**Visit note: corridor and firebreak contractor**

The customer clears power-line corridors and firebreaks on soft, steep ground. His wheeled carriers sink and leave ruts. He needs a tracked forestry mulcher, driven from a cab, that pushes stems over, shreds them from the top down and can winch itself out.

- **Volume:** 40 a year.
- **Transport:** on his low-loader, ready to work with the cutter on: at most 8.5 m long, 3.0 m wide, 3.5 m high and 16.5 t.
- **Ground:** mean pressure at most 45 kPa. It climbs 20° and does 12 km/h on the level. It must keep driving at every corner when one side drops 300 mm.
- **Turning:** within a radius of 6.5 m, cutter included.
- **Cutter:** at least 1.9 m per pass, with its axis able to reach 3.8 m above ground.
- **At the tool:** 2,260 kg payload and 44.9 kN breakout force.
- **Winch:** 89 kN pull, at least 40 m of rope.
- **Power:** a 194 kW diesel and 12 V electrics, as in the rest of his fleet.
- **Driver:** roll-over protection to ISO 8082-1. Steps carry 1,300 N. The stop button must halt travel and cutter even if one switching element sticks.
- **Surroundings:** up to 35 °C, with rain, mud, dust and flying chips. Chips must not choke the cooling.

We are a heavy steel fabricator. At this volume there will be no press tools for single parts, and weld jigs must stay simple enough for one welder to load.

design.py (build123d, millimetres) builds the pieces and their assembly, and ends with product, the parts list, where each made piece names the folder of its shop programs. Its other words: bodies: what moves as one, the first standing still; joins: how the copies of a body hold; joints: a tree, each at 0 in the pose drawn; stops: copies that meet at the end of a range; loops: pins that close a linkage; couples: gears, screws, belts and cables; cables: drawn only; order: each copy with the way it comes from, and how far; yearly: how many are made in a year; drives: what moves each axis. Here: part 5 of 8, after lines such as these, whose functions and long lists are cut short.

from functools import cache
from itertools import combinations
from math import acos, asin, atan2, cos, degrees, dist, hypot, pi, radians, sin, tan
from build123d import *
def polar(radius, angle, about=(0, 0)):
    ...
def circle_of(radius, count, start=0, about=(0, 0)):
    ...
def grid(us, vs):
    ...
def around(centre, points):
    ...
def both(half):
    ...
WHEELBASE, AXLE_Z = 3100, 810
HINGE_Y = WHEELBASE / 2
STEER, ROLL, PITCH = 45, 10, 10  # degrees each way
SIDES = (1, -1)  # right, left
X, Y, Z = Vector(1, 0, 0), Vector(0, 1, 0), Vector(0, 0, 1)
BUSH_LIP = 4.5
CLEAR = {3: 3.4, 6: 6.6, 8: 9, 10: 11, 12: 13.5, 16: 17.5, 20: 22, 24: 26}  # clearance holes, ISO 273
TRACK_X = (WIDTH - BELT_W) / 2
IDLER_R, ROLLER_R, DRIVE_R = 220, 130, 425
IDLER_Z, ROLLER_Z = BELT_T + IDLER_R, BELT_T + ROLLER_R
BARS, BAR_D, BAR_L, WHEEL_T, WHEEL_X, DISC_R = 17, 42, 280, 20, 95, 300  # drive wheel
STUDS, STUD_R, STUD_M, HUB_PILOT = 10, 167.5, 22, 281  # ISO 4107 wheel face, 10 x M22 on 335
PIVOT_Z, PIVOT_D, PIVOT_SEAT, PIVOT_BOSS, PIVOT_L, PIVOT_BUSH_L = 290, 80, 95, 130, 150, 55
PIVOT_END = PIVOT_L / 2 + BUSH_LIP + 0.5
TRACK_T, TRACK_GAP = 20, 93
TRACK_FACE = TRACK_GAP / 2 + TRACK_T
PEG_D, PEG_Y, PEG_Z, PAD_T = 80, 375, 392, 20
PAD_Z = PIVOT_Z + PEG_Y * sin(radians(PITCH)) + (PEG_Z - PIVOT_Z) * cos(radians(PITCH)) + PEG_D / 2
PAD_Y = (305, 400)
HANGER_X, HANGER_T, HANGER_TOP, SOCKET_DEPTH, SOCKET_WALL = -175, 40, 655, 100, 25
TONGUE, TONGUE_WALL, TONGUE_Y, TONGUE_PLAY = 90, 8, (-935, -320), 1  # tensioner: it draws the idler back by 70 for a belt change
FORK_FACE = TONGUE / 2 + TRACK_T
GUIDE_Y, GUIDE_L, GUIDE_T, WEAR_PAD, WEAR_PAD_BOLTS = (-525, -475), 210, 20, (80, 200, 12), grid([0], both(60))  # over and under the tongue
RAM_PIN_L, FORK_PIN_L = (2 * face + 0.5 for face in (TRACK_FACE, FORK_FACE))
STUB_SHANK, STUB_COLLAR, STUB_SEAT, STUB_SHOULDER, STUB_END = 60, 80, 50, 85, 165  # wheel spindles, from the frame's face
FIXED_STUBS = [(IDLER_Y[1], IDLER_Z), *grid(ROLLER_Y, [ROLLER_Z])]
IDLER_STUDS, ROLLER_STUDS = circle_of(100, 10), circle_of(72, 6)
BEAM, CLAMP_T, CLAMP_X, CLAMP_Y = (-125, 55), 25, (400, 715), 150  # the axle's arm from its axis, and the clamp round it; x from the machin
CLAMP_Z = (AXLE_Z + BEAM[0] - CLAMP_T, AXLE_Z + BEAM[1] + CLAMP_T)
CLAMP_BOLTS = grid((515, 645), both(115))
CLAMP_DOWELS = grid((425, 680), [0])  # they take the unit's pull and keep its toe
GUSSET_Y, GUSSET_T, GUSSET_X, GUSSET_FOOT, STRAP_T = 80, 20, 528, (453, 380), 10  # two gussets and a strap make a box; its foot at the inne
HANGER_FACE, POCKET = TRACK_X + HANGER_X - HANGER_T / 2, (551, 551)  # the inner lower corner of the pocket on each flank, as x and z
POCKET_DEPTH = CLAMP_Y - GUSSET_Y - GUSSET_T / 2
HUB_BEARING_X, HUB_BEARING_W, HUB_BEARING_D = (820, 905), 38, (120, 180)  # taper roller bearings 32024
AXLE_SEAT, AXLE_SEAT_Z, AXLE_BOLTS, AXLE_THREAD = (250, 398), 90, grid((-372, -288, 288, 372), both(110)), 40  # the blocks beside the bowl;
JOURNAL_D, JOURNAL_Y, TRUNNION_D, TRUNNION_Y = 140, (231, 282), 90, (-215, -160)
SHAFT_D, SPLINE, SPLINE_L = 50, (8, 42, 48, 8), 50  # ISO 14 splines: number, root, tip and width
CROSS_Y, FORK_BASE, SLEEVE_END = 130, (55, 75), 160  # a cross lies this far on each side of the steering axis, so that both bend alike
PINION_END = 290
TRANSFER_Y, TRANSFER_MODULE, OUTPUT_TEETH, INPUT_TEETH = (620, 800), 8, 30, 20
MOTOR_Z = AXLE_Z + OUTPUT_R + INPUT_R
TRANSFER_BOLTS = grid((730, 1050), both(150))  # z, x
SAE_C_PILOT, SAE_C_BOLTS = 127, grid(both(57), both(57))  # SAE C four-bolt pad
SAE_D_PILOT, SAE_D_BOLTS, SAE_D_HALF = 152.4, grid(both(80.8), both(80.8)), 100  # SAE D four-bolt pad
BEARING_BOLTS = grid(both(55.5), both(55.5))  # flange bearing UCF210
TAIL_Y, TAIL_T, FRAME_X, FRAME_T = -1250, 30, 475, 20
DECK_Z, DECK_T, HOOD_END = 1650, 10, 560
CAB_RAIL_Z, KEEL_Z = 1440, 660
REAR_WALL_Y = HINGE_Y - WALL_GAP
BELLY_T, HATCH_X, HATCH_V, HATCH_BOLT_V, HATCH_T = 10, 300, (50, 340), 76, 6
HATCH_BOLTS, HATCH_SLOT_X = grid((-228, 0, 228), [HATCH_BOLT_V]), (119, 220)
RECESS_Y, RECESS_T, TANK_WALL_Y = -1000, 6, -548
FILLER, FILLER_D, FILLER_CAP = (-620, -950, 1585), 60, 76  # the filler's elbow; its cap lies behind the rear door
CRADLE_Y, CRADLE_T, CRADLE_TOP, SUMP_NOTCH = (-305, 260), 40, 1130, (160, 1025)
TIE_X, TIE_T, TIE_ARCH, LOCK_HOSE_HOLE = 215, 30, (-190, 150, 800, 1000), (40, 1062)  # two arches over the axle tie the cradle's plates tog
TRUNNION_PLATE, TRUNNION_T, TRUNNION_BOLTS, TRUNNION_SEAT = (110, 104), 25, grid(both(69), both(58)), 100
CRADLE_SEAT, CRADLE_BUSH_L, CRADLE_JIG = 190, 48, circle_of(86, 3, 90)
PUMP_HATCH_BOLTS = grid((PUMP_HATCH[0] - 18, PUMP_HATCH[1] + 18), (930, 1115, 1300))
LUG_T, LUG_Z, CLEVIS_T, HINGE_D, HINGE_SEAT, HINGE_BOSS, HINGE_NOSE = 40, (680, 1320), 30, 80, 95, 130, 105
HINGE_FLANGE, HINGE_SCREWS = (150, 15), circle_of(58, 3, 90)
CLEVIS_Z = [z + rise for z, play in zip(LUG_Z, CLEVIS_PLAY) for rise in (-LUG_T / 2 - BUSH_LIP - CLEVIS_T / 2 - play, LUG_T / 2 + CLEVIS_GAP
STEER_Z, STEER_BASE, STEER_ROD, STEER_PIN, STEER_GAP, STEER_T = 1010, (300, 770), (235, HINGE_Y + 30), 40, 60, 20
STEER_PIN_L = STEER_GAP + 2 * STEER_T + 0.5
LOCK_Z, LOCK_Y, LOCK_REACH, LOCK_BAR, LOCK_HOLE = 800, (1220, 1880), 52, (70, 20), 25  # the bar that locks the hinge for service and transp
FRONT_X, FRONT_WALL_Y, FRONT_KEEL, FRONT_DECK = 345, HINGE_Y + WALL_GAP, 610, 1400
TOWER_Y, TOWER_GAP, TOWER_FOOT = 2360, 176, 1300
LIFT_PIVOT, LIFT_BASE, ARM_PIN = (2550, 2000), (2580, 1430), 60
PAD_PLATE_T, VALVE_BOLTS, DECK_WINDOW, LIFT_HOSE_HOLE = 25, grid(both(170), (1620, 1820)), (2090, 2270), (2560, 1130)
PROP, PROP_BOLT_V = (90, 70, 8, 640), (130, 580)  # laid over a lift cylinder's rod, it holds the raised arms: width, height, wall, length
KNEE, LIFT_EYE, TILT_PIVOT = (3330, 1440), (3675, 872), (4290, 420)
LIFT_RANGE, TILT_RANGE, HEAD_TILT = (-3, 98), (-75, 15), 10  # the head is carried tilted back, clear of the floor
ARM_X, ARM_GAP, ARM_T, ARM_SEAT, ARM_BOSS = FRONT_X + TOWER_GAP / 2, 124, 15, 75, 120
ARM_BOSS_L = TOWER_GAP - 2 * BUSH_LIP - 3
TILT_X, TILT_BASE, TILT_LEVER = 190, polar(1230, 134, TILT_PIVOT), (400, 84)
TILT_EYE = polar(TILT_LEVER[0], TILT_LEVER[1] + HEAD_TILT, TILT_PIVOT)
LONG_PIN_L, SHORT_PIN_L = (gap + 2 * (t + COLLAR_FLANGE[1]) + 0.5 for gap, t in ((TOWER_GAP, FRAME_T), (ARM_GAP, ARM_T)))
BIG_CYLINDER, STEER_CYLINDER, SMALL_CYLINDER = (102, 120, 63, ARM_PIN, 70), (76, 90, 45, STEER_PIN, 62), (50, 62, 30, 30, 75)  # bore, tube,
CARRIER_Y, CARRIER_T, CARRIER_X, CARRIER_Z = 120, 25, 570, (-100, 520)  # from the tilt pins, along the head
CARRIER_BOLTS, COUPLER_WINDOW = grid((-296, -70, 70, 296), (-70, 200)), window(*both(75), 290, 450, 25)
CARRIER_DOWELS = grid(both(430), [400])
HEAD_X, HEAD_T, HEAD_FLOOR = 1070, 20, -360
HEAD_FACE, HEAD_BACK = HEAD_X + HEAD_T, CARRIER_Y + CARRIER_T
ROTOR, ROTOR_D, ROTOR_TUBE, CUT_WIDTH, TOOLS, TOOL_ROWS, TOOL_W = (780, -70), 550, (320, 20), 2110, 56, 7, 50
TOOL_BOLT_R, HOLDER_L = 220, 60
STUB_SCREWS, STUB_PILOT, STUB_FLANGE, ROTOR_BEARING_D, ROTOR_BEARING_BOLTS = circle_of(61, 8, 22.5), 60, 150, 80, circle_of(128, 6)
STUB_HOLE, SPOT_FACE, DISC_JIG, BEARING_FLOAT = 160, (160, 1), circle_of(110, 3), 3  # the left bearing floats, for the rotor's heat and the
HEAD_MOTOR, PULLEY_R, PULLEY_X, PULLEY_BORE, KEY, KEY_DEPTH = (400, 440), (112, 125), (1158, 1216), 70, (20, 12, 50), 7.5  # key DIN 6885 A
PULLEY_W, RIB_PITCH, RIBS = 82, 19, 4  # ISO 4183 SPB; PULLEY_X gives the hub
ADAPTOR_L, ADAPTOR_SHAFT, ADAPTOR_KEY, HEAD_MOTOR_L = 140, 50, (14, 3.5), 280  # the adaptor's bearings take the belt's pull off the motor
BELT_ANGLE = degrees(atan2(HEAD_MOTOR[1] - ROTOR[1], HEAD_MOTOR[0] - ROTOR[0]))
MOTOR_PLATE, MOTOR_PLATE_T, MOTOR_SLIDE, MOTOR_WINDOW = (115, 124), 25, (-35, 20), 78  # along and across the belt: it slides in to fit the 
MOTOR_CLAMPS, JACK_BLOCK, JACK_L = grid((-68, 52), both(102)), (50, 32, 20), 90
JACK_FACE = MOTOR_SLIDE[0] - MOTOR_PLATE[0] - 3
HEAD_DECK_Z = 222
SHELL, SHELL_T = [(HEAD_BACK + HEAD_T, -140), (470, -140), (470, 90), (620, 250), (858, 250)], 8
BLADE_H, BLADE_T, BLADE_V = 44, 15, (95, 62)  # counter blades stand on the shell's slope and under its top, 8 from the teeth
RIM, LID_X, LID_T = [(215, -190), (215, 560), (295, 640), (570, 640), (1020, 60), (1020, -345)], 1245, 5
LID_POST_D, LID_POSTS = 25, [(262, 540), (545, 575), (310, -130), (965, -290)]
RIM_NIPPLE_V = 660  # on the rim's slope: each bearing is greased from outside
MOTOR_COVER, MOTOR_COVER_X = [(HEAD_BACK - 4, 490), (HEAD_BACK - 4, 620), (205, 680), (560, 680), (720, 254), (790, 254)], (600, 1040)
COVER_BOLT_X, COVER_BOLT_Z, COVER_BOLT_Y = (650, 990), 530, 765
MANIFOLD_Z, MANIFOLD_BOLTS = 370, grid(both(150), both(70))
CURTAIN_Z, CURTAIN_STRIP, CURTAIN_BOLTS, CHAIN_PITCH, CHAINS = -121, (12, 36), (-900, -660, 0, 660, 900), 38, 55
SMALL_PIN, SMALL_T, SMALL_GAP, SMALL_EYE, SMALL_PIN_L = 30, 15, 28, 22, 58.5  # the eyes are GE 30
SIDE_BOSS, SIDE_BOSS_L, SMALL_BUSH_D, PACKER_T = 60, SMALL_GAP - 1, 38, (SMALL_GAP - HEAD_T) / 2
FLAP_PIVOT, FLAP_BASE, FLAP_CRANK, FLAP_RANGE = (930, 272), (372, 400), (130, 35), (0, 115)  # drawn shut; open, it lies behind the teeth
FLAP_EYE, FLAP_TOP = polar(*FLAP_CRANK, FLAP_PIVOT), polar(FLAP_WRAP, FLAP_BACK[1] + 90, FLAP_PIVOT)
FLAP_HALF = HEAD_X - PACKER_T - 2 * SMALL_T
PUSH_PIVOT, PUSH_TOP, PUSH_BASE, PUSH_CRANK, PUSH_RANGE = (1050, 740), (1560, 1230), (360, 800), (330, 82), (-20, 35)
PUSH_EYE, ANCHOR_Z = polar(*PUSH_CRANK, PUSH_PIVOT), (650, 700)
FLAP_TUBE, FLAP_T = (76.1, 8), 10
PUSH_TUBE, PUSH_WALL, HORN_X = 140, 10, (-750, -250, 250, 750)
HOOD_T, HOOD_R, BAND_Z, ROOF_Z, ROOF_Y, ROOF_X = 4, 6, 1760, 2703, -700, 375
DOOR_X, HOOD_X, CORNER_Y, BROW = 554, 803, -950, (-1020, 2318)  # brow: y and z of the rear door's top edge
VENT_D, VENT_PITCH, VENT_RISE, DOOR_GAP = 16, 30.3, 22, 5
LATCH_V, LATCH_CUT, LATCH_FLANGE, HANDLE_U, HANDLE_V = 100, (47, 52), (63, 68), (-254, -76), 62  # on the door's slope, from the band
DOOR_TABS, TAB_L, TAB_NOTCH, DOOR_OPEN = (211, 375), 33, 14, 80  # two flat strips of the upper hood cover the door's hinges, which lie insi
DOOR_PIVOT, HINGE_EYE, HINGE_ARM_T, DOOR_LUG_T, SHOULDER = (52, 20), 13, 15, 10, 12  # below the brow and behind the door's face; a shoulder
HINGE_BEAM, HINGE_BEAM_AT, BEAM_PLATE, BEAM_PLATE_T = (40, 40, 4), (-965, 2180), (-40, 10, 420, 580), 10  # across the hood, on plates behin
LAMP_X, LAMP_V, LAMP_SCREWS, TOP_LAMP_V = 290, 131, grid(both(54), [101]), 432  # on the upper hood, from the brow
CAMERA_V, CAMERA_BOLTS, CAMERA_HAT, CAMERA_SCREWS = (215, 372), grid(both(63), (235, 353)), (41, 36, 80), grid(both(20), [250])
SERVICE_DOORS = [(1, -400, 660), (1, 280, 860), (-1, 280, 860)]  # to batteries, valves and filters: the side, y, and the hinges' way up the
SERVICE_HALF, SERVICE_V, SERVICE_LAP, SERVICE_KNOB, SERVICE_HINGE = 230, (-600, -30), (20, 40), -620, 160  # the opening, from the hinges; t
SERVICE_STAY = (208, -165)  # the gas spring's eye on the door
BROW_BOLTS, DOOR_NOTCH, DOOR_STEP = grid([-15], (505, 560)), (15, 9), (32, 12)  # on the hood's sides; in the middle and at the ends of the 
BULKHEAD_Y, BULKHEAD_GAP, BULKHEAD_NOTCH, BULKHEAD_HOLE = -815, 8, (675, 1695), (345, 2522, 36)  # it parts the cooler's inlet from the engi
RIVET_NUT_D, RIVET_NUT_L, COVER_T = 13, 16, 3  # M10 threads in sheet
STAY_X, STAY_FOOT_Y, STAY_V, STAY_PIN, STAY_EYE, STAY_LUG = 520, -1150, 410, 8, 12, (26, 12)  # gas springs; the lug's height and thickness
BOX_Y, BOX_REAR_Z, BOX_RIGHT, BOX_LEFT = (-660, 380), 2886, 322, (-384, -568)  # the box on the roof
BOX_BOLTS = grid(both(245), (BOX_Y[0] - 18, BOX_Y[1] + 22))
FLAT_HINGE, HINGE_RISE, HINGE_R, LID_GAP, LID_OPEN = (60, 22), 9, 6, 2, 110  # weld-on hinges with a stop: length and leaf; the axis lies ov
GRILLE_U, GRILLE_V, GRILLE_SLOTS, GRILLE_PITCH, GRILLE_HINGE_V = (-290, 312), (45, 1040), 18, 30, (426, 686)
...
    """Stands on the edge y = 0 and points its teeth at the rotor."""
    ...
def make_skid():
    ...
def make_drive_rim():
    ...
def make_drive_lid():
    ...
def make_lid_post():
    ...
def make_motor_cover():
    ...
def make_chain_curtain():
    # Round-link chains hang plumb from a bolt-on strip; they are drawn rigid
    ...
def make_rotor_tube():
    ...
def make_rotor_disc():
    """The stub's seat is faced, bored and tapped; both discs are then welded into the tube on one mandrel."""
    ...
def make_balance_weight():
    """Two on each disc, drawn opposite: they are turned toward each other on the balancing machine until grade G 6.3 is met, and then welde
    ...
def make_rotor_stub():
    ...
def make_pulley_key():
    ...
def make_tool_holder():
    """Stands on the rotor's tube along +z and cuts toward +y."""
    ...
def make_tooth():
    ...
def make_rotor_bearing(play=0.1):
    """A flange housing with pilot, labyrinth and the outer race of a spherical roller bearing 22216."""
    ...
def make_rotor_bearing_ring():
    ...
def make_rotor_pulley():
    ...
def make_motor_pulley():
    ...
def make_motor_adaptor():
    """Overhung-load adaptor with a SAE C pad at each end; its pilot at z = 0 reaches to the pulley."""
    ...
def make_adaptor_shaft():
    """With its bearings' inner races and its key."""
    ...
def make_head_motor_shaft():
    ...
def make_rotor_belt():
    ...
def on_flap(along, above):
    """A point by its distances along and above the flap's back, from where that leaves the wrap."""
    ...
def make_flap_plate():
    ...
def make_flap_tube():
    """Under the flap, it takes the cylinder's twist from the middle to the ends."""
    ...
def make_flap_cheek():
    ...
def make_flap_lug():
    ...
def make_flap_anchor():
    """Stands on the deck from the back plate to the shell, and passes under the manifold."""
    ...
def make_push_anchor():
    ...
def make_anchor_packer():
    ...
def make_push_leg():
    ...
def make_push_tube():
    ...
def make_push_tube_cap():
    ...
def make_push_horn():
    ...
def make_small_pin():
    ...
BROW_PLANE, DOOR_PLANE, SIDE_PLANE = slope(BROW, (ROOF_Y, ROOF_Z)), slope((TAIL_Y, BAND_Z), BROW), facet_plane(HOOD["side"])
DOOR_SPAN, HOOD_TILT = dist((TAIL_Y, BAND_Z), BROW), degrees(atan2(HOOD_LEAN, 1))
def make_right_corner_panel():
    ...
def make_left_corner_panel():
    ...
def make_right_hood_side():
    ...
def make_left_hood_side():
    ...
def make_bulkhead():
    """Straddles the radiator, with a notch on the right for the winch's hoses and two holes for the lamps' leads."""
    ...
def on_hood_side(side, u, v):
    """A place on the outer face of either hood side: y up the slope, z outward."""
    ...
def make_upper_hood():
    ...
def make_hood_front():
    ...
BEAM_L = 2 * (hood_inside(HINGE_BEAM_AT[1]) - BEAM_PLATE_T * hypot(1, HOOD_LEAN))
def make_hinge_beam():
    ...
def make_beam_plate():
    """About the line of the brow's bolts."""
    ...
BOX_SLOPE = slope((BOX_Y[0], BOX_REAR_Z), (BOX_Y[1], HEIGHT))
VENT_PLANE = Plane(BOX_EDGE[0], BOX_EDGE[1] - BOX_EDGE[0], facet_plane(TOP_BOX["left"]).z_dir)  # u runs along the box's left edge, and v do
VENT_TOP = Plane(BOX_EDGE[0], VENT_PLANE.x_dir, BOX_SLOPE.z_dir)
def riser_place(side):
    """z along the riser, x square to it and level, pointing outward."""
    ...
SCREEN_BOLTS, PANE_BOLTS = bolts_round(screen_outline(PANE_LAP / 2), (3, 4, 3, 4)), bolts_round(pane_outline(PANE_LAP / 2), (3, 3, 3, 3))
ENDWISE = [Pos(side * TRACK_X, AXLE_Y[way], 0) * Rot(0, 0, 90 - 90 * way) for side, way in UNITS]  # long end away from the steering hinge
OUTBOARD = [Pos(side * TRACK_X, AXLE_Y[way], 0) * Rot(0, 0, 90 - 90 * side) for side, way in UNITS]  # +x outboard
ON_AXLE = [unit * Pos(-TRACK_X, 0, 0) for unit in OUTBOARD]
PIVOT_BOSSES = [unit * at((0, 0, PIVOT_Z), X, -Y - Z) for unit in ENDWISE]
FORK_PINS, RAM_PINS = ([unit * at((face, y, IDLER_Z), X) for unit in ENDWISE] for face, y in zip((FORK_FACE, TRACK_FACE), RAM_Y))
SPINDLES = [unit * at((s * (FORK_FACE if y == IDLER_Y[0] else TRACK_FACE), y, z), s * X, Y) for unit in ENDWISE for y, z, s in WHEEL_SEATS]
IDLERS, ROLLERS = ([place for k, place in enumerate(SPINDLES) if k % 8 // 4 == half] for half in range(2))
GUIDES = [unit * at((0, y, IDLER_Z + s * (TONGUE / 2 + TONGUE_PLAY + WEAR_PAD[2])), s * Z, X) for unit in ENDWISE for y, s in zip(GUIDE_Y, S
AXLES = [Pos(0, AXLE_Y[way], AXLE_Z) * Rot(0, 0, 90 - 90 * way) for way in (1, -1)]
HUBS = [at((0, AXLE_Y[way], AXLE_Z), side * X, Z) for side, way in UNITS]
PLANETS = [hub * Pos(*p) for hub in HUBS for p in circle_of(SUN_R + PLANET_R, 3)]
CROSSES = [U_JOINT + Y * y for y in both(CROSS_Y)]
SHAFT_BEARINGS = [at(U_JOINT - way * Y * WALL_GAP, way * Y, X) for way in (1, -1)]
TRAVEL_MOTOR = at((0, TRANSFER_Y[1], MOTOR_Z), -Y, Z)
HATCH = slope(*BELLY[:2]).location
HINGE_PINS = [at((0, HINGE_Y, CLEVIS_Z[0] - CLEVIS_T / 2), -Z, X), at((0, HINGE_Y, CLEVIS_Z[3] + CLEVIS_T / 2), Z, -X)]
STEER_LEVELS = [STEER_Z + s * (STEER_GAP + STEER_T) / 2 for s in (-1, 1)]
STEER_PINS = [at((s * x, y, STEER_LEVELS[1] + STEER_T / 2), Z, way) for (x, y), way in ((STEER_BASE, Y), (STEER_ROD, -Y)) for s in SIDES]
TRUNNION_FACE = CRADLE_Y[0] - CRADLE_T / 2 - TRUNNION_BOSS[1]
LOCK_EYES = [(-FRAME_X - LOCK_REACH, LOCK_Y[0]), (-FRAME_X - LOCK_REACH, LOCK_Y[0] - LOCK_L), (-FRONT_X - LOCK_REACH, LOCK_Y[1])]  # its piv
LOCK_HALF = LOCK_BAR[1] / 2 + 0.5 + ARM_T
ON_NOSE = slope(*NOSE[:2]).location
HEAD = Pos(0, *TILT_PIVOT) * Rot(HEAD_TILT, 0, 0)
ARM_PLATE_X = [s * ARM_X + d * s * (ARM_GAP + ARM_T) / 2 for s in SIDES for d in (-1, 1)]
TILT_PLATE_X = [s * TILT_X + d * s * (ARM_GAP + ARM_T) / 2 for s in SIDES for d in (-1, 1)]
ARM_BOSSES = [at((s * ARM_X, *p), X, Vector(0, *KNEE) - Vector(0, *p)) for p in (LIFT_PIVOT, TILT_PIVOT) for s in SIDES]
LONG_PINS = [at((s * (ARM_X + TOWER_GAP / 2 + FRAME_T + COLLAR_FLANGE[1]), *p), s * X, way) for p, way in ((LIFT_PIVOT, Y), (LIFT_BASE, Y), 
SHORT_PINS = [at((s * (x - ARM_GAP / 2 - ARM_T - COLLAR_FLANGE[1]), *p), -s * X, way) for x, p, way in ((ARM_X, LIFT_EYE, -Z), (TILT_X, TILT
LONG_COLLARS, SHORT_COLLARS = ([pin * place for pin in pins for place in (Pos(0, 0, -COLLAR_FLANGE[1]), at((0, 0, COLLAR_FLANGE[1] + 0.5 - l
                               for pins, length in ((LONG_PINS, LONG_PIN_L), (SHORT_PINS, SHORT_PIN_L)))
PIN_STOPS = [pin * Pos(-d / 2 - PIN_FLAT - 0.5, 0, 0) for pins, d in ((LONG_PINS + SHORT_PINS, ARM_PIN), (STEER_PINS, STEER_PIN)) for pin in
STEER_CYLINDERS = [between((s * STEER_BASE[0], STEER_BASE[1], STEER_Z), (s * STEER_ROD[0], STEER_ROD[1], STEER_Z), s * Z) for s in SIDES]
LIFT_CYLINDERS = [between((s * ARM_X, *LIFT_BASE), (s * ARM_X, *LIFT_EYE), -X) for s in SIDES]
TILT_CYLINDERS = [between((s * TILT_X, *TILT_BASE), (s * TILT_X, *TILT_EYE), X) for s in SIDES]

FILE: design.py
STEER_CLOSED, STEER_STROKE = travel_of(STEER_BASE, STEER_ROD, (0, HINGE_Y), both(STEER))
LIFT_CLOSED, LIFT_STROKE = travel_of(LIFT_BASE, LIFT_EYE, LIFT_PIVOT, LIFT_RANGE)
TILT_CLOSED, TILT_STROKE = travel_of(TILT_BASE, TILT_EYE, TILT_PIVOT, TILT_RANGE)

MANIFOLD = HEAD * at((0, HEAD_BACK + HEAD_T, MANIFOLD_Z), Y, -X)
ROTOR_AXIS = HEAD * Pos(0, *ROTOR)
ROTOR_ENDS = [ROTOR_AXIS * at((0, 0, 0), s * X, Y) for s in SIDES]
HEAD_MOTORS = [HEAD * at((s * HEAD_FACE, *HEAD_MOTOR), s * X, (0, *polar(1, BELT_ANGLE))) for s in SIDES]
MOTOR_FACES = [motor * Pos(0, 0, -ADAPTOR_L) for motor in HEAD_MOTORS]
SIDE_BOSSES = [HEAD * at((s * (HEAD_X + HEAD_T / 2), *p), X) for s in SIDES for p in (FLAP_PIVOT, PUSH_PIVOT)]
RIM_NIPPLES = [HEAD * slope(*RIM[3:5]).location * Pos(s * (HEAD_FACE + LID_X) / 2, RIM_NIPPLE_V) for s in SIDES]
BLADES = [HEAD * slope(*SHELL[k:k + 2]).location * at((0, v, -SHELL_T), Y, X) for k, v in enumerate(BLADE_V, 2)]
JACKS = [motor * at((JACK_FACE, 0, MOTOR_PLATE_T / 2), -X, Y) for motor in HEAD_MOTORS]
# Each tool stands two rows on from the last, and the right half lies opposite the left, so that the rotor balances in force and in couple
TOOL_SEATS = [ROTOR_AXIS * Pos((k / (TOOLS - 1) - 0.5) * (CUT_WIDTH - TOOL_W), 0, 0) * Rot(720 * k / TOOL_ROWS + 180 * (2 * k // TOOLS), 0, 0) for k in range(TOOLS)]
PUSH_X, SMALL_HALF = HEAD_X + HEAD_T / 2, SMALL_GAP / 2 + SMALL_T
SMALL_PINS = [HEAD * at((s * x, *p), s * X) for x, p in ((PUSH_X + SMALL_GAP / 2, FLAP_PIVOT), *grid([PUSH_X + SMALL_HALF], (PUSH_PIVOT, PUSH_BASE, PUSH_EYE))) for s in SIDES]
SMALL_PINS += [HEAD * at((SMALL_HALF, *p), X) for p in (FLAP_BASE, FLAP_EYE)]
FLAP_CYLINDER = [HEAD * p for p in between((0, *FLAP_BASE), (0, *FLAP_EYE), X)]
PUSH_CYLINDERS = [[HEAD * p for p in between((s * PUSH_X, *PUSH_BASE), (s * PUSH_X, *PUSH_EYE), X)] for s in SIDES]
FLAP_CLOSED, FLAP_STROKE = travel_of(FLAP_BASE, FLAP_EYE, FLAP_PIVOT, FLAP_RANGE)
PUSH_CLOSED, PUSH_STROKE = travel_of(PUSH_BASE, PUSH_EYE, PUSH_PIVOT, PUSH_RANGE)

DOOR_HINGES = [DOOR_PLANE.location * Pos(s * sum(DOOR_TABS) / 2, DOOR_SPAN - DOOR_PIVOT[0], -DOOR_PIVOT[1]) for s in SIDES]
HINGE_SEATS = [at(place.position - s * X * SHOULDER / 2, s * X) for s, place in zip(SIDES, DOOR_HINGES)]
BEAM_PLATES = [on_hood_side(s, BROW_BOLTS[0][0], 0) for s in SIDES]
DOOR_LATCH = DOOR_PLANE.location * Pos(0, LATCH_V)
DOOR_STAY_FEET = [[Pos(s * STAY_X, STAY_FOOT_Y, DECK_Z) * Rot(0, 0, 90 - 90 * s), DOOR_PLANE.location * at((s * STAY_X, STAY_V, -HOOD_T), -Z, s * X)] for s in SIDES]
SERVICE_FACES = [on_hood_side(s, y - CORNER_Y, v) for s, y, v in SERVICE_DOORS]
SERVICE_STAY_FEET = [[face * at((s * SERVICE_STAY[0], v, z), -Z, s * X) for v, z in ((SERVICE_KNOB, -HOOD_T), (SERVICE_STAY[1], 0))] for face, (s, _, _) in zip(SERVICE_FACES, SERVICE_DOORS)]
FLAT_HINGES = [*[BOX_SLOPE.location * Pos(GRILLE_U[0] - LID_GAP, v) for v in GRILLE_HINGE_V], *[VENT_PLANE.location * Pos(u, VENT_DROP) * Rot(0, 0, -90) for u in VENT_HINGE_U],
               *[face * Pos(u, 0) * Rot(0, 0, -90) for face in SERVICE_FACES for u in both(SERVICE_HINGE)]]  # x points to the lid
RISER_ENDS = [riser_place(s) * at((-RISER_SECTION[0] / 2, 0, RISER_END_BOLT), -X) for s in SIDES]
LAMPS = [BROW_PLANE.location * Pos(s * LAMP_X, LAMP_V) for s in SIDES]
RIVET_NUTS = {  # for each thing that is bolted to sheet: its thickness, and where its nuts sit
    "Service knob": (COVER_T, [face * Pos(0, SERVICE_KNOB) for face in SERVICE_FACES]),
    "Handle": (8, [DOOR_PLANE.location * Pos(u, HANDLE_V) for u in HANDLE_U]),
    "Camera guard": (COVER_T, [BROW_PLANE.location * Pos(*p) for p in CAMERA_BOLTS]),
    "Top box": (HOOD_T, [Pos(*p, ROOF_Z) for p in BOX_BOLTS]),
    "Riser": (GUARD_T, [riser_place(s) * at((RISER_SECTION[0] / 2, 0, z), X) for s in SIDES for z in RISER_BOLTS]),
    "Filter": (8, [Pos(*p, OIL_TANK_TOP) for p in around(OIL_FILTER, FILTER_BOLTS)]),
    "Grille knob": (COVER_T, [BOX_SLOPE.location * Pos(*p) for p in GRILLE_KNOBS]),
    "Vent panel": (COVER_T, [VENT_TOP.location * Pos(*p) for p in VENT_BOLTS]),
    "Exhaust flange": (EXHAUST_FLANGE[1], [at((BOX_RIGHT, *p), X) for p in EXHAUST_BOLTS]),
    "Riser end": (RISER_BUSH[1] + RISER_LUG_T, RISER_ENDS),
}


def bolts_in(name):
    grip, seats = RIVET_NUTS[name]
    return [seat * Pos(0, 0, grip) for seat in seats]


CAB_OUT, CAB_UP = (Vector(x, 0, z) for x, z in (polar(1, CAB_LEAN), polar(1, CAB_LEAN + 90)))
CAB_SIDE = at((CAB_X, 0, CAB_FLOOR), CAB_OUT, Y)  # u is y, v runs up the posts
TURN_CAB = [Pos(0, sum(CAB_Y) / 2, 0) * Rot(0, 0, 90 - 90 * s) * Pos(0, -sum(CAB_Y) / 2, 0) for s in SIDES]
POST_Y = (CAB_Y[0] + POST / 2, CAB_Y[1] - POST / 2)
CAB_BACK = at((0, CAB_Y[0] + WALL_SET + REAR_SKIN, 0), Y, -X)
CAB_FRONT = at((0, CAB_Y[1] - WALL_SET, 0), Y, -X)
GLAZED = [CAB_SIDE, TURN_CAB[1] * CAB_SIDE * Pos(0, 0, -PANE_GRIP)]  # the outer faces of the door and of the left wall
RIVET_NUTS |= {"Windscreen": (PANE_GRIP, [CAB_FRONT * Pos(*p) for p in SCREEN_BOLTS]), "Side pane": (PANE_GRIP, [face * Pos(*p) for face in GLAZED for p in PANE_BOLTS])}
VISOR_Y = CAB_Y[1] + 80 - VISOR_T / 2
FRONT_LAMPS = [at((s * FRONT_LAMP[0], VISOR_Y + VISOR_T / 2, FRONT_LAMP[1]), Y, -X) for s in SIDES]
GRAB_RAILS = [CAB_SIDE * at((BAY[0], POST_RAIL[0], -POST_RAIL[1]), X, Y), CAB_SIDE * at((*DOOR_RAIL, -6), -Z, X)]
OUTRIGGERS = [Pos(s * (FRAME_X + FRAME_T / 2 * sin(radians(OUTRIGGER_ANGLE))), OUTRIGGER_Y, CAB_RAIL_Z) * Rot(0, 0, 90 + s * (OUTRIGGER_ANGLE - 90)) for s in SIDES]
CAB_HINGES = [CAB_SIDE * at((BAY[1] - DOOR_GAP / 2, v, KNUCKLE / 2 + 1), -Y, Z) for v in CAB_HINGE_V]
LATCHES = [DOOR_LATCH, CAB_SIDE * Pos(*CAB_LATCH) * Rot(0, 0, -90)]
CAB_MOUNTS = [Pos(s * x, y, CAB_RAIL_Z + FRAME_T) for s in SIDES for x, y in CAB_FEET]
DOOR_SWITCH = CAB_SIDE * at((BAY[0], CAB_LATCH[1] + 90, -30), X, Y)
CAB_STAY_FEET = [CAB_SIDE * at((u, CAB_STAY_V, depth), -Z, Y) for u, depth in zip(CAB_STAY_U, (-19, -6))]
STAY_FEET = [*DOOR_STAY_FEET, CAB_STAY_FEET, *SERVICE_STAY_FEET]  # x points from each eye to what it is screwed to
STAY_EYES = [[foot * Pos(0, 0, STAY_LUG[0]) for foot in feet] for feet in STAY_FEET]
STAYS = [between(base.position, eye.position, base.x_axis.direction) for base, eye in STAY_EYES]
SEAT = Pos(0, SEAT_Y, CAB_FLOOR)
BOARD_FACE = CAB_BACK * Pos(*BOARD, SPACER_H)

CRANK = at((0, 0, CRANK_Z), Y, Z)
ENGINE_MOUNTS = [Pos(s * x, y, BRACKET_Z) for s in SIDES for x, y in ENGINE_FEET]
FAN = at((0, COOLER_Y[3] + 15, FAN_Z), Y)
WORK_VALVE = at((0, TOWER_Y, sum(z for x, z in VALVE_BOLTS) / 4), -Y, X)
ON_DECK = [*COOLER_BOLTS, *[p for battery in BATTERIES for p in around(battery, BATTERY_BOLTS)], *around(SWITCH, SWITCH_BOLTS), *around(REAR_VALVE, REAR_VALVE_BOLTS), *around(ALARM, ALARM_BOLTS)]


if __name__ == "__main__":
    assembly = Compound(children=[
        Pos(TRACK_X, 0, 0) * make_belt(1, -1),  # Right rear belt-1
        Pos(-TRACK_X, 0, 0) * make_belt(1, 1),  # Left rear belt-1
        *placed(make_belt(-1, 1), [Pos(s * TRACK_X, WHEELBASE, 0) for s in SIDES]),  # Front belt
        *placed(make_drive_disc(), [u * Pos(WHEEL_X, 0, AXLE_Z) for u in OUTBOARD]),  # Drive disc
        *placed(make_drive_sprocket(), [u * at((0, 0, AXLE_Z), X, Z) for u in OUTBOARD]),  # Drive sprocket
        *placed(make_wheel_nut(), [u * at((WHEEL_X + WHEEL_T / 2, *p), X) for u in OUTBOARD for p in circle_of(STUD_R, STUDS, 90, (0, AXLE_Z))]),  # Wheel nut
        *placed(make_upper_clamp_plate(), [u * Pos(0, 0, CLAMP_Z[1] - CLAMP_T / 2) for u in ON_AXLE]),  # Upper clamp plate
        *placed(make_lower_clamp_plate(), [u * Pos(0, 0, CLAMP_Z[0] + CLAMP_T / 2) for u in ON_AXLE]),  # Lower clamp plate
        *placed(make_dowel(), [u * Pos(*p, CLAMP_Z[0]) for u in ON_AXLE for p in CLAMP_DOWELS]),  # Clamp dowel
        *placed(make_hex_bolt(20, 240), [u * Pos(*p, CLAMP_Z[1]) for u in ON_AXLE for p in CLAMP_BOLTS]),  # Clamp bolt
        *placed(make_hanger_gusset(), [u * Pos(0, y, 0) for u in ON_AXLE for y in both(GUSSET_Y)]),  # Hanger gusset
        *placed(make_hanger_strap(), ON_AXLE),  # Hanger strap
        *placed(make_hanger_cheek(), [u * Pos(0, y, 0) for u in ON_AXLE for y in both(CLAMP_Y - GUSSET_T / 2)]),  # Hanger cheek
        *placed(make_pocket_floor(), [u * Pos(0, y, POCKET[1] - GUSSET_T / 2) for u in ON_AXLE for y in both(CLAMP_Y - POCKET_DEPTH / 2)]),  # Pocket floor
        *placed(make_pocket_wall(), [u * Pos(POCKET[0] - GUSSET_T / 2, y, 0) for u in ON_AXLE for y in both(CLAMP_Y - POCKET_DEPTH / 2)]),  # Pocket wall
        *placed(make_hanger_plate(), [u * Pos(HANGER_X, 0, 0) for u in OUTBOARD]),  # Hanger plate
        *placed(make_pivot_socket(), [u * at((-PIVOT_END, 0, PIVOT_Z), X) for u in OUTBOARD]),  # Pivot socket
        *placed(make_stop_pad(), [u * Pos(HANGER_X, y, PAD_Z + PAD_T / 2) for u in OUTBOARD for y in both(sum(PAD_Y) / 2)]),  # Stop pad
        *placed(make_pivot_pin(), [u * at((PIVOT_END, 0, PIVOT_Z), X) for u in OUTBOARD]),  # Pivot pin
        *placed(make_hex_bolt(20, 60), [u * at((-PIVOT_END - SOCKET_DEPTH - SOCKET_WALL, 0, PIVOT_Z), -X) for u in OUTBOARD]),  # Pivot bolt
        *placed(make_track_plate(), [u * Pos(s * (TRACK_FACE - TRACK_T / 2), 0, 0) for u in ENDWISE for s in SIDES]),  # Track plate
        *placed(make_pivot_boss(), PIVOT_BOSSES),  # Pivot boss
        *placed(make_track_spacer(), [u * at((-TRACK_GAP / 2, *p), X) for u in ENDWISE for p in FIXED_STUBS]),  # Track spacer
        *placed(make_pivot_bush(), [u * at((s * PIVOT_L / 2, 0, PIVOT_Z), s * X) for u in ENDWISE for s in SIDES]),  # Pivot bush
        *placed(make_stop_peg(), [u * at((HANGER_X - HANGER_T / 2, y, PEG_Z), X) for u in OUTBOARD for y in both(PEG_Y)]),  # Stop peg
        *placed(make_tongue_guide(), GUIDES),  # Tongue guide
        *placed(make_wear_pad(), GUIDES),  # Wear pad
        *placed(make_hex_bolt(10, 30), [guide * Pos(*p, GUIDE_T) for guide in GUIDES for p in WEAR_PAD_BOLTS]),  # Wear pad bolt
        *placed(make_fork_plate(), [u * Pos(s * (FORK_FACE - TRACK_T / 2), 0, 0) for u in ENDWISE for s in SIDES]),  # Fork plate
        *placed(make_fork_tongue(), [u * at((0, TONGUE_Y[0], IDLER_Z), Y, X) for u in ENDWISE]),  # Fork tongue
        *placed(make_tension_ram(), [u * Pos(0, 0, IDLER_Z) for u in ENDWISE]),  # Tension ram
        *placed(make_ram_pin(), RAM_PINS),  # Ram pin
        *placed(make_fork_pin(), FORK_PINS),  # Fork pin
        *placed(make_hex_bolt(16, 25, (55, 6)), [pin * at((0, 0, -length), -Z) for pins in zip(FORK_PINS, RAM_PINS) for pin, length in zip(pins, (FORK_PIN_L, RAM_PIN_L))]),  # Ram pin bolt
        *placed(make_wheel_spindle(), SPINDLES),  # Wheel spindle
        *placed(track_wheel(IDLER_R, IDLER_STUDS), IDLERS),  # Idler
        *placed(track_wheel(ROLLER_R, ROLLER_STUDS), ROLLERS),  # Roller
        *placed(wheel_hub(IDLER_STUDS), IDLERS),  # Idler hub
        *placed(wheel_hub(ROLLER_STUDS), ROLLERS),  # Roller hub
        *placed(make_wheel_bearing(), SPINDLES),  # Wheel bearing
        *placed(make_hex_bolt(20, 35, (65, 8)), [p * Pos(0, 0, STUB_END) for p in SPINDLES]),  # Spindle bolt
        *placed(make_hub_cap(), SPINDLES),  # Hub cap
        *placed(make_axle_housing(), AXLES),  # Axle housing
        *placed(make_differential(), [axle * at((0, 0, 0), X) for axle in AXLES]),  # Differential
        *placed(make_axle_pinion(), [axle * at((0, 0, 0), Y, Z) for axle in AXLES]),  # Axle pinion
        *placed(make_half_shaft(), HUBS),  # Half shaft
        *placed(make_ring_gear(), HUBS),  # Ring gear
        *placed(make_planet(), PLANETS),  # Planet
        *placed(make_planet_washer(), PLANETS),  # Planet washer
        *placed(make_hub_bearing(), [hub * Pos(0, 0, x) for hub in HUBS for x in HUB_BEARING_X]),  # Hub bearing
        *placed(make_hub_seal(), HUBS),  # Hub seal
        *placed(make_hub_drum(), HUBS),  # Hub drum
        *placed(make_planet_carrier(), HUBS),  # Planet carrier
        *placed(make_hex_bolt(20, 60), [Pos(x, WHEELBASE + y, AXLE_Z + AXLE_SEAT_Z + PAD_PLATE_T) for x, y in AXLE_BOLTS]),  # Axle bolt
        Location() * make_transfer_case(),  # Transfer case-1
        at((0, 0, AXLE_Z), Y, Z) * make_output_gear(),  # Output gear-1
        at((0, 0, MOTOR_Z), Y, Z) * make_input_gear(),  # Input gear-1
        *placed(make_hex_bolt(16, 40), [at((x, TRANSFER_Y[0] + 20, z), Y) for z, x in TRANSFER_BOLTS]),  # Transfer bolt
        TRAVEL_MOTOR * piston_motor(200, 330, 12, SAE_D_PILOT, SAE_D_BOLTS, CLEAR[20]),  # Travel motor-1
        TRAVEL_MOTOR * make_travel_motor_shaft(),  # Travel motor shaft-1
        *placed(make_socket_screw(20, 45), [TRAVEL_MOTOR * at((*p, -22), -Z) for p in SAE_D_BOLTS]),  # Travel motor screw
        at((0, 0, AXLE_Z), Y, Z) * make_rear_shaft(),  # Rear shaft-1
        at(CROSSES[0], -Y, Z) * yoke_shaft(HINGE_Y - CROSS_Y - TRANSFER_Y[1] - 60 + SPLINE_L),  # Middle shaft-1
        *placed(make_shaft_cross(), [Pos(p) for p in CROSSES]),  # Shaft cross
        at(CROSSES[0], Y, X) * make_shaft_sleeve(),  # Shaft sleeve-1
        at(CROSSES[1], -Y, X) * make_shaft_slide(),  # Shaft slide-1
        at(CROSSES[1], Y, Z) * yoke_shaft(HINGE_Y - CROSS_Y - PINION_END + SPLINE_L),  # Front shaft-1
        *placed(make_shaft_bearing(), SHAFT_BEARINGS),  # Shaft bearing
        *placed(make_shaft_bearing_ring(), SHAFT_BEARINGS),  # Shaft bearing ring
        *placed(make_hex_bolt(16, 35), [place * Pos(*p, 16) for place in SHAFT_BEARINGS for p in BEARING_BOLTS]),  # Shaft bearing bolt
        *placed(make_rear_side_plate(), [Pos(s * (FRAME_X - FRAME_T / 2), 0, 0) for s in SIDES]),  # Rear side plate

        *placed(make_pump_hatch(), [Pos(s * (FRAME_X + HATCH_T / 2), 0, 0) for s in SIDES]),  # Pump hatch
        *placed(make_cover_bolt(), [at((s * (FRAME_X + HATCH_T), *p), s * X) for s in SIDES for p in PUMP_HATCH_BOLTS]),  # Pump hatch bolt
        Pos(0, TAIL_Y + TAIL_T / 2, 0) * make_tail_plate(),  # Tail plate-1
        Pos(FILLER) * make_filler_neck(),  # Filler neck-1
        at((FRAME_X, *FILLER[1:]), X) * make_tank_plug(),  # Tank plug-1
        Location() * make_belly_plate(),  # Belly plate-1
        HATCH * Pos(0, 0, -HATCH_T / 2) * make_belly_hatch(),  # Belly hatch-1
        *placed(make_hex_bolt(10, 20), [HATCH * at((*p, -HATCH_T), -Z) for p in HATCH_BOLTS]),  # Hatch bolt
        Pos(0, RECESS_Y + RECESS_T / 2, 0) * make_recess_wall(),  # Recess wall-1
        Pos(0, TANK_WALL_Y + RECESS_T / 2, 0) * make_tank_wall(),  # Tank wall-1
        Pos(0, CRADLE_Y[0], 0) * make_rear_cradle_plate(),  # Rear cradle plate-1
        Pos(0, CRADLE_Y[1], 0) * make_front_cradle_plate(),  # Front cradle plate-1
        at((0, CRADLE_Y[1], AXLE_Z), Y) * make_cradle_bush(),  # Cradle bush-1
        at((0, CRADLE_Y[1] - CRADLE_BUSH_L / 2, AXLE_Z), -Y) * make_journal_bush(),  # Journal bush-1
        *placed(make_cradle_tie(), [Pos(s * TIE_X, 0, 0) for s in SIDES]),  # Cradle tie
        at((0, TRUNNION_FACE, AXLE_Z), -Y, X) * make_trunnion_boss(),  # Trunnion boss-1
        at((0, TRUNNION_Y[0], AXLE_Z), -Y) * make_trunnion_bush(),  # Trunnion bush-1
        Pos(0, TRUNNION_FACE - TRUNNION_T / 2, AXLE_Z) * make_trunnion_plate(),  # Trunnion plate-1
        at((0, TRUNNION_Y[0] - BUSH_LIP - 0.5, AXLE_Z), -Y) * make_trunnion(),  # Trunnion-1
        *placed(make_socket_screw(20, 60), [at((x, TRUNNION_FACE - TRUNNION_T, AXLE_Z + z), -Y) for x, z in TRUNNION_BOLTS]),  # Trunnion screw
        Pos(0, TRANSFER_Y[0] - FRAME_T / 2, 0) * make_transfer_plate(),  # Transfer plate-1
        Pos(0, REAR_WALL_Y - FRAME_T / 2, 0) * make_rear_end_wall(),  # Rear end wall-1
        Pos(0, 0, KEEL_Z - 5) * make_rear_keel_plate(),  # Rear keel plate-1
        *placed(make_hinge_lug(), [Pos(0, HINGE_Y, z) for z in LUG_Z]),  # Hinge lug
        *placed(make_hinge_boss(), [Pos(0, HINGE_Y, z) for z in LUG_Z]),  # Hinge boss
        *placed(make_hinge_bush(), [at((0, HINGE_Y, z - LUG_T / 2), -Z) for z in LUG_Z]),  # Hinge bush
        *placed(make_steering_lug(), [Pos(s * STEER_BASE[0], STEER_BASE[1], z) * Rot(0, 90 - 90 * s, 0) for s in SIDES for z in STEER_LEVELS]),  # Steering lug
        *placed(make_clevis_plate(), [Pos(0, HINGE_Y, z) * Rot(0, 0, 180) for z in CLEVIS_Z]),  # Clevis plate
        *placed(make_hinge_pin(), HINGE_PINS),  # Hinge pin
        *placed(make_hex_bolt(12, 40), [pin * Pos(*p, HINGE_FLANGE[1]) for pin in HINGE_PINS for p in HINGE_SCREWS]),  # Hinge pin bolt
        *placed(make_front_side_plate(), [Pos(s * (FRONT_X - FRAME_T / 2), 0, 0) for s in SIDES]),  # Front side plate
        Pos(0, FRONT_WALL_Y + FRAME_T / 2, 0) * make_front_end_wall(),  # Front end wall-1
        *placed(make_steering_yoke(), [Pos(0, 0, z) for z in STEER_LEVELS]),  # Steering yoke
        Pos(0, 0, FRONT_KEEL + 15) * make_front_keel_plate(),  # Front keel plate-1
        Location() * make_front_deck(),  # Front deck-1
        Location() * make_front_nose(),  # Front nose-1
        ON_NOSE * make_arm_prop(),  # Arm prop-1
        *placed(make_cover_bolt(), [ON_NOSE * Pos(0, v, PROP[2]) for v in PROP_BOLT_V]),  # Arm prop bolt
        Pos(*LOCK_EYES[0], LOCK_Z) * make_lock_bar(),  # Lock bar-1
        *placed(make_lock_lug(), [Pos(*p, LOCK_Z + z) for p in LOCK_EYES for z in both(LOCK_HALF - ARM_T / 2)]),  # Lock lug
        *placed(make_hex_bolt(24, 80), [Pos(*p, LOCK_Z + LOCK_HALF) for p in LOCK_EYES[:2]]),  # Lock bolt
        *placed(make_nut(24), [at((*p, LOCK_Z - LOCK_HALF), -Z) for p in LOCK_EYES[:2]]),  # Lock nut
        *placed(make_axle_pad(), [u * Pos(0, 0, AXLE_Z + AXLE_SEAT_Z + PAD_PLATE_T / 2) for u in ON_AXLE[2:]]),  # Axle pad
        *placed(make_tower_plate(), [Pos(s * (FRONT_X + TOWER_GAP + FRAME_T / 2), 0, 0) for s in SIDES]),  # Tower plate
        *placed(make_tower_web(), [Pos(s * (FRONT_X + TOWER_GAP / 2), 0, 0) for s in SIDES]),  # Tower web
        *placed(make_tower_brace(), [Pos(s * (FRONT_X + TOWER_GAP / 2), 0, 0) for s in SIDES]),  # Tower brace
        *placed(cylinder_barrel(STEER_CYLINDER, STEER_STROKE, STEER_GAP - 1), [c[0] for c in STEER_CYLINDERS]),  # Steering barrel
        *placed(cylinder_rod(STEER_CYLINDER, STEER_CLOSED, STEER_GAP - 1), [c[1] for c in STEER_CYLINDERS]),  # Steering rod
        *placed(make_steering_pin(), STEER_PINS),  # Steering pin
        *placed(make_hex_bolt(16, 25, (55, 6)), [pin * at((0, 0, -STEER_PIN_L), -Z) for pin in STEER_PINS]),  # Steering pin bolt
        *placed(make_arm_plate(), [Pos(x, 0, 0) for x in ARM_PLATE_X]),  # Arm plate
        *placed(make_arm_top_strip(), [Pos(s * ARM_X, 0, 0) for s in SIDES]),  # Arm top strip
        *placed(make_arm_bottom_strip(), [Pos(s * ARM_X, 0, 0) for s in SIDES]),  # Arm bottom strip
        *placed(make_arm_boss(), ARM_BOSSES),  # Arm boss
        *placed(make_arm_bush(), [at(boss.position + s * X * ARM_BOSS_L / 2, s * X) for boss in ARM_BOSSES for s in SIDES]),  # Arm bush
        at((-ARM_X - ARM_BOSS_L / 2, *KNEE), X) * make_cross_tube(),  # Cross tube-1
        *placed(make_cross_tube_cap(), [at((s * (ARM_X + ARM_BOSS_L / 2 - 6), *KNEE), X) for s in SIDES]),  # Cross tube cap
        Pos(0, *KNEE) * make_hose_guide(),  # Hose guide-1
        *placed(make_tilt_lug(), [Pos(x, 0, 0) for x in TILT_PLATE_X]),  # Tilt lug
        *placed(make_long_pin(), LONG_PINS),  # Long pin
        *placed(make_short_pin(), SHORT_PINS),  # Short pin
        *placed(make_long_pin_collar(), LONG_COLLARS),  # Long pin collar
        *placed(make_short_pin_collar(), SHORT_COLLARS),  # Short pin collar
        *placed(make_pin_stop(), PIN_STOPS),  # Pin stop
        *placed(make_hex_bolt(20, 35, (78, 8)), [pin * at((0, 0, -length), -Z) for pins, length in ((LONG_PINS, LONG_PIN_L), (SHORT_PINS, SHORT_PIN_L)) for pin in pins]),  # Arm pin bolt
        *placed(cylinder_barrel(BIG_CYLINDER, LIFT_STROKE, TOWER_GAP - 1), [c[0] for c in LIFT_CYLINDERS]),  # Lift barrel
        *placed(cylinder_rod(BIG_CYLINDER, LIFT_CLOSED, ARM_GAP - 1), [c[1] for c in LIFT_CYLINDERS]),  # Lift rod
        *placed(cylinder_barrel(BIG_CYLINDER, TILT_STROKE, ARM_GAP - 1), [c[0] for c in TILT_CYLINDERS]),  # Tilt barrel
        *placed(cylinder_rod(BIG_CYLINDER, TILT_CLOSED, ARM_GAP - 1), [c[1] for c in TILT_CYLINDERS]),  # Tilt rod
        HEAD * Pos(0, CARRIER_Y + CARRIER_T / 2, 0) * make_carrier_plate(),  # Carrier plate-1
        *placed(make_carrier_ear(), [HEAD * Pos(s * (ARM_X + d * (TOWER_GAP + FRAME_T) / 2), 0, 0) for s in SIDES for d in (-1, 1)]),  # Carrier ear
        *placed(make_tilt_ear(), [HEAD * Pos(x, 0, 0) for x in TILT_PLATE_X]),  # Tilt ear
        *placed(make_head_side_plate(), [HEAD * Pos(s * PUSH_X, 0, 0) for s in SIDES]),  # Head side plate
        *placed(make_side_boss(), SIDE_BOSSES),  # Side boss
        *placed(make_small_bush(), SIDE_BOSSES),  # Small bush
        HEAD * Pos(0, HEAD_BACK + HEAD_T / 2, 0) * make_head_back_plate(),  # Head back plate-1
        *placed(make_hex_bolt(20, 45), [HEAD * at((x, CARRIER_Y, z), -Y) for x, z in CARRIER_BOLTS]),  # Carrier bolt
        *placed(make_dowel(), [HEAD * at((x, CARRIER_Y, z), Y) for x, z in CARRIER_DOWELS]),  # Carrier dowel
        MANIFOLD * make_head_manifold(),  # Head manifold-1
        *placed(make_cover_bolt(), [MANIFOLD * Pos(*p, 8) for p in MANIFOLD_BOLTS]),  # Manifold bolt
        HEAD * make_head_shell(),  # Head shell-1
        HEAD * Pos(0, 0, HEAD_DECK_Z + SHELL_T / 2) * make_head_deck(),  # Head deck-1
        *placed(make_counter_blade(), BLADES),  # Counter blade
        *placed(make_skid(), [HEAD * Pos(s * (HEAD_FACE + LID_X + LID_T) / 2, 0, 0) for s in SIDES]),  # Skid
        *placed(make_drive_rim(), [HEAD * Pos(s * (HEAD_FACE + LID_X) / 2, 0, 0) for s in SIDES]),  # Drive rim
        *placed(make_drive_lid(), [HEAD * Pos(s * (LID_X + LID_T / 2), 0, 0) for s in SIDES]),  # Drive lid
        *placed(make_lid_post(), [HEAD * at((s * HEAD_FACE, *p), s * X) for s in SIDES for p in LID_POSTS]),  # Lid post
        *placed(make_cover_bolt(), [HEAD * at((s * (LID_X + LID_T), *p), s * X) for s in SIDES for p in LID_POSTS]),  # Lid bolt
        *placed(make_motor_cover(), [HEAD * Pos(s * sum(MOTOR_COVER_X) / 2, 0, 0) for s in SIDES]),  # Motor cover
        *placed(make_hex_bolt(8, 16, (20, 2)), [HEAD * at((s * x, *p), way) for p, way in (((MOTOR_COVER[0][0], COVER_BOLT_Z), -Y), ((COVER_BOLT_Y, MOTOR_COVER[-1][1]), Z)) for s in SIDES for x in COVER_BOLT_X]),  # Motor cover bolt
        HEAD * Pos(0, HEAD_BACK, CURTAIN_Z) * make_chain_curtain(),  # Chain curtain-1
        *placed(make_hex_bolt(10, 30), [HEAD * at((x, HEAD_BACK - CURTAIN_STRIP[0], CURTAIN_Z), -Y) for x in CURTAIN_BOLTS]),  # Curtain bolt
        ROTOR_AXIS * at((-CUT_WIDTH / 2, 0, 0), X) * make_rotor_tube(),  # Rotor tube-1
        *placed(make_rotor_disc(), [end * Pos(0, 0, (CUT_WIDTH - HEAD_T) / 2 + SPOT_FACE[1]) for end in ROTOR_ENDS]),  # Rotor disc
        *placed(make_balance_weight(), [end * Pos(0, 0, CUT_WIDTH / 2 + SPOT_FACE[1]) * Rot(0, 0, turn) for end in ROTOR_ENDS for turn in (-30, 150)]),  # Balance weight
        *placed(make_rotor_stub(), [end * Pos(0, 0, CUT_WIDTH / 2) for end in ROTOR_ENDS]),  # Rotor stub
        *placed(make_socket_screw(12, 40), [end * Pos(*p, CUT_WIDTH / 2 + 20) for end in ROTOR_ENDS for p in STUB_SCREWS]),  # Stub screw
        *placed(make_tool_holder(), TOOL_SEATS),  # Tool holder
        *placed(make_tooth(), TOOL_SEATS),  # Tooth
        *placed(make_hex_bolt(16, 80), [seat * at((0, -HOLDER_L, TOOL_BOLT_R), -Y, X) for seat in TOOL_SEATS]),  # Tooth bolt
        ROTOR_ENDS[0] * Pos(0, 0, HEAD_FACE) * make_rotor_bearing(),  # Rotor bearing-1
        ROTOR_ENDS[1] * Pos(0, 0, HEAD_FACE) * make_rotor_bearing(BEARING_FLOAT),  # Floating bearing-1
        *placed(make_rotor_bearing_ring(), [end * Pos(0, 0, HEAD_FACE) for end in ROTOR_ENDS]),  # Rotor bearing ring
        *placed(make_hex_bolt(16, 40), [end * Pos(*p, HEAD_FACE + 20) for end in ROTOR_ENDS for p in ROTOR_BEARING_BOLTS]),  # Rotor bearing bolt
        *placed(make_pulley_key(), [end * Pos(0, 0, sum(PULLEY_X) / 2) for end in ROTOR_ENDS]),  # Pulley key
        *placed(make_rotor_pulley(), [end * Pos(0, 0, PULLEY_X[0]) for end in ROTOR_ENDS]),  # Rotor pulley
        *placed(make_motor_plate(), HEAD_MOTORS),  # Motor plate
        *placed(make_hex_bolt(12, 45, (28, 3)), [motor * Pos(*p, MOTOR_PLATE_T) for motor in HEAD_MOTORS for p in MOTOR_CLAMPS]),  # Motor plate bolt
        *placed(make_jack_block(), [motor * Pos(JACK_FACE - JACK_BLOCK[2] / 2, 0, 0) for motor in HEAD_MOTORS]),  # Jack block
        *placed(make_socket_screw(12, JACK_L), [jack * Pos(0, 0, JACK_FACE + MOTOR_PLATE[0] + JACK_L) for jack in JACKS]),  # Jack screw
        *placed(make_nut(12), [jack * Pos(0, 0, JACK_BLOCK[2]) for jack in JACKS]),  # Jack nut
        *placed(make_motor_adaptor(), HEAD_MOTORS),  # Motor adaptor
        *placed(make_adaptor_shaft(), HEAD_MOTORS),  # Adaptor shaft
        *placed(piston_motor(170, HEAD_MOTOR_L, 12, SAE_C_PILOT, SAE_C_BOLTS, CLEAR[12]), MOTOR_FACES),  # Head motor
        *placed(make_head_motor_shaft(), MOTOR_FACES),  # Head motor shaft
        *placed(make_socket_screw(12, 40), [face * at((*p, -22), -Z) for face in MOTOR_FACES for p in SAE_C_BOLTS]),  # Adaptor screw
        *placed(make_socket_screw(12, 45), [motor * Pos(*p, MOTOR_PLATE_T) for motor in HEAD_MOTORS for p in SAE_C_BOLTS]),  # Head motor screw
        *placed(make_motor_pulley(), [motor * Pos(0, 0, PULLEY_X[0] - HEAD_FACE) for motor in HEAD_MOTORS]),  # Motor pulley
        *placed(make_hex_bolt(20, 35, (90, 6)), [*[end * Pos(0, 0, PULLEY_X[1]) for end in ROTOR_ENDS], *[motor * Pos(0, 0, PULLEY_X[1] - HEAD_FACE) for motor in HEAD_MOTORS]]),  # Pulley bolt
        *placed(make_rotor_belt(), [HEAD * Pos(s * (PULLEY_X[0] + PULLEY_W / 2), 0, 0) for s in SIDES]),  # Rotor belt
        HEAD * make_flap_plate(),  # Flap plate-1
        HEAD * at((-FLAP_HALF, *on_flap(150, -FLAP_T - FLAP_TUBE[0] / 2)), X) * make_flap_tube(),  # Flap tube-1
        *placed(make_flap_cheek(), [HEAD * Pos(s * (FLAP_HALF + layer * SMALL_T), 0, 0) for s in SIDES for layer in (0.5, 1.5)]),  # Flap cheek
        *placed(make_flap_lug(), [HEAD * Pos(s * (SMALL_GAP + SMALL_T) / 2, 0, 0) for s in SIDES]),  # Flap lug
        *placed(make_flap_anchor(), [HEAD * Pos(s * (SMALL_GAP + SMALL_T) / 2, 0, 0) for s in SIDES]),  # Flap anchor
        *placed(make_anchor_packer(), [HEAD * Pos(s * (PUSH_X + d * (HEAD_T + PACKER_T) / 2), 0, 0) for s in SIDES for d in (-1, 1)]),  # Anchor packer
        *placed(make_push_anchor(), [HEAD * Pos(s * (PUSH_X + d * (SMALL_GAP + SMALL_T) / 2), 0, 0) for s in SIDES for d in (-1, 1)]),  # Push anchor
        *placed(make_push_leg(), [HEAD * Pos(s * (PUSH_X + d * (SMALL_GAP + SMALL_T) / 2), 0, 0) for s in SIDES for d in (-1, 1)]),  # Push leg
        HEAD * at((-HEAD_FACE - 30, *PUSH_TOP), X, Y) * make_push_tube(),  # Push tube-1
        *placed(make_push_tube_cap(), [HEAD * at((s * (HEAD_FACE + 26), *PUSH_TOP), X, Y) for s in SIDES]),  # Push tube cap
        *placed(make_push_horn(), [HEAD * Pos(x, 0, 0) for x in HORN_X]),  # Push horn
        *placed(make_small_pin(), SMALL_PINS),  # Small pin
        *placed(make_hex_bolt(12, 20, (42, 4)), [pin * at((0, 0, -SMALL_PIN_L), -Z) for pin in SMALL_PINS]),  # Small pin bolt
        FLAP_CYLINDER[0] * cylinder_barrel(SMALL_CYLINDER, FLAP_STROKE, SMALL_EYE),  # Flap barrel-1
        FLAP_CYLINDER[1] * cylinder_rod(SMALL_CYLINDER, FLAP_CLOSED, SMALL_EYE),  # Flap rod-1
        *placed(cylinder_barrel(SMALL_CYLINDER, PUSH_STROKE, SMALL_EYE), [c[0] for c in PUSH_CYLINDERS]),  # Push barrel
        *placed(cylinder_rod(SMALL_CYLINDER, PUSH_CLOSED, SMALL_EYE), [c[1] for c in PUSH_CYLINDERS]),  # Push rod
        Location() * make_right_corner_panel(),  # Right corner panel-1
        Location() * make_left_corner_panel(),  # Left corner panel-1
        Location() * make_right_hood_side(),  # Right hood side-1
        Location() * make_left_hood_side(),  # Left hood side-1
        Location() * make_upper_hood(),  # Upper hood-1
        Location() * make_hood_front(),  # Hood front-1
        Pos(0, BULKHEAD_Y, 0) * make_bulkhead(),  # Bulkhead-1
        at((-BEAM_L / 2, *HINGE_BEAM_AT), X, Z) * make_hinge_beam(),  # Hinge beam-1
        *placed(make_beam_plate(), [face * Pos(0, 0, -HOOD_T - BEAM_PLATE_T / 2) for face in BEAM_PLATES]),  # Beam plate
        *placed(make_cover_bolt(16), [on_hood_side(s, *p) for s in SIDES for p in BROW_BOLTS]),  # Brow bolt
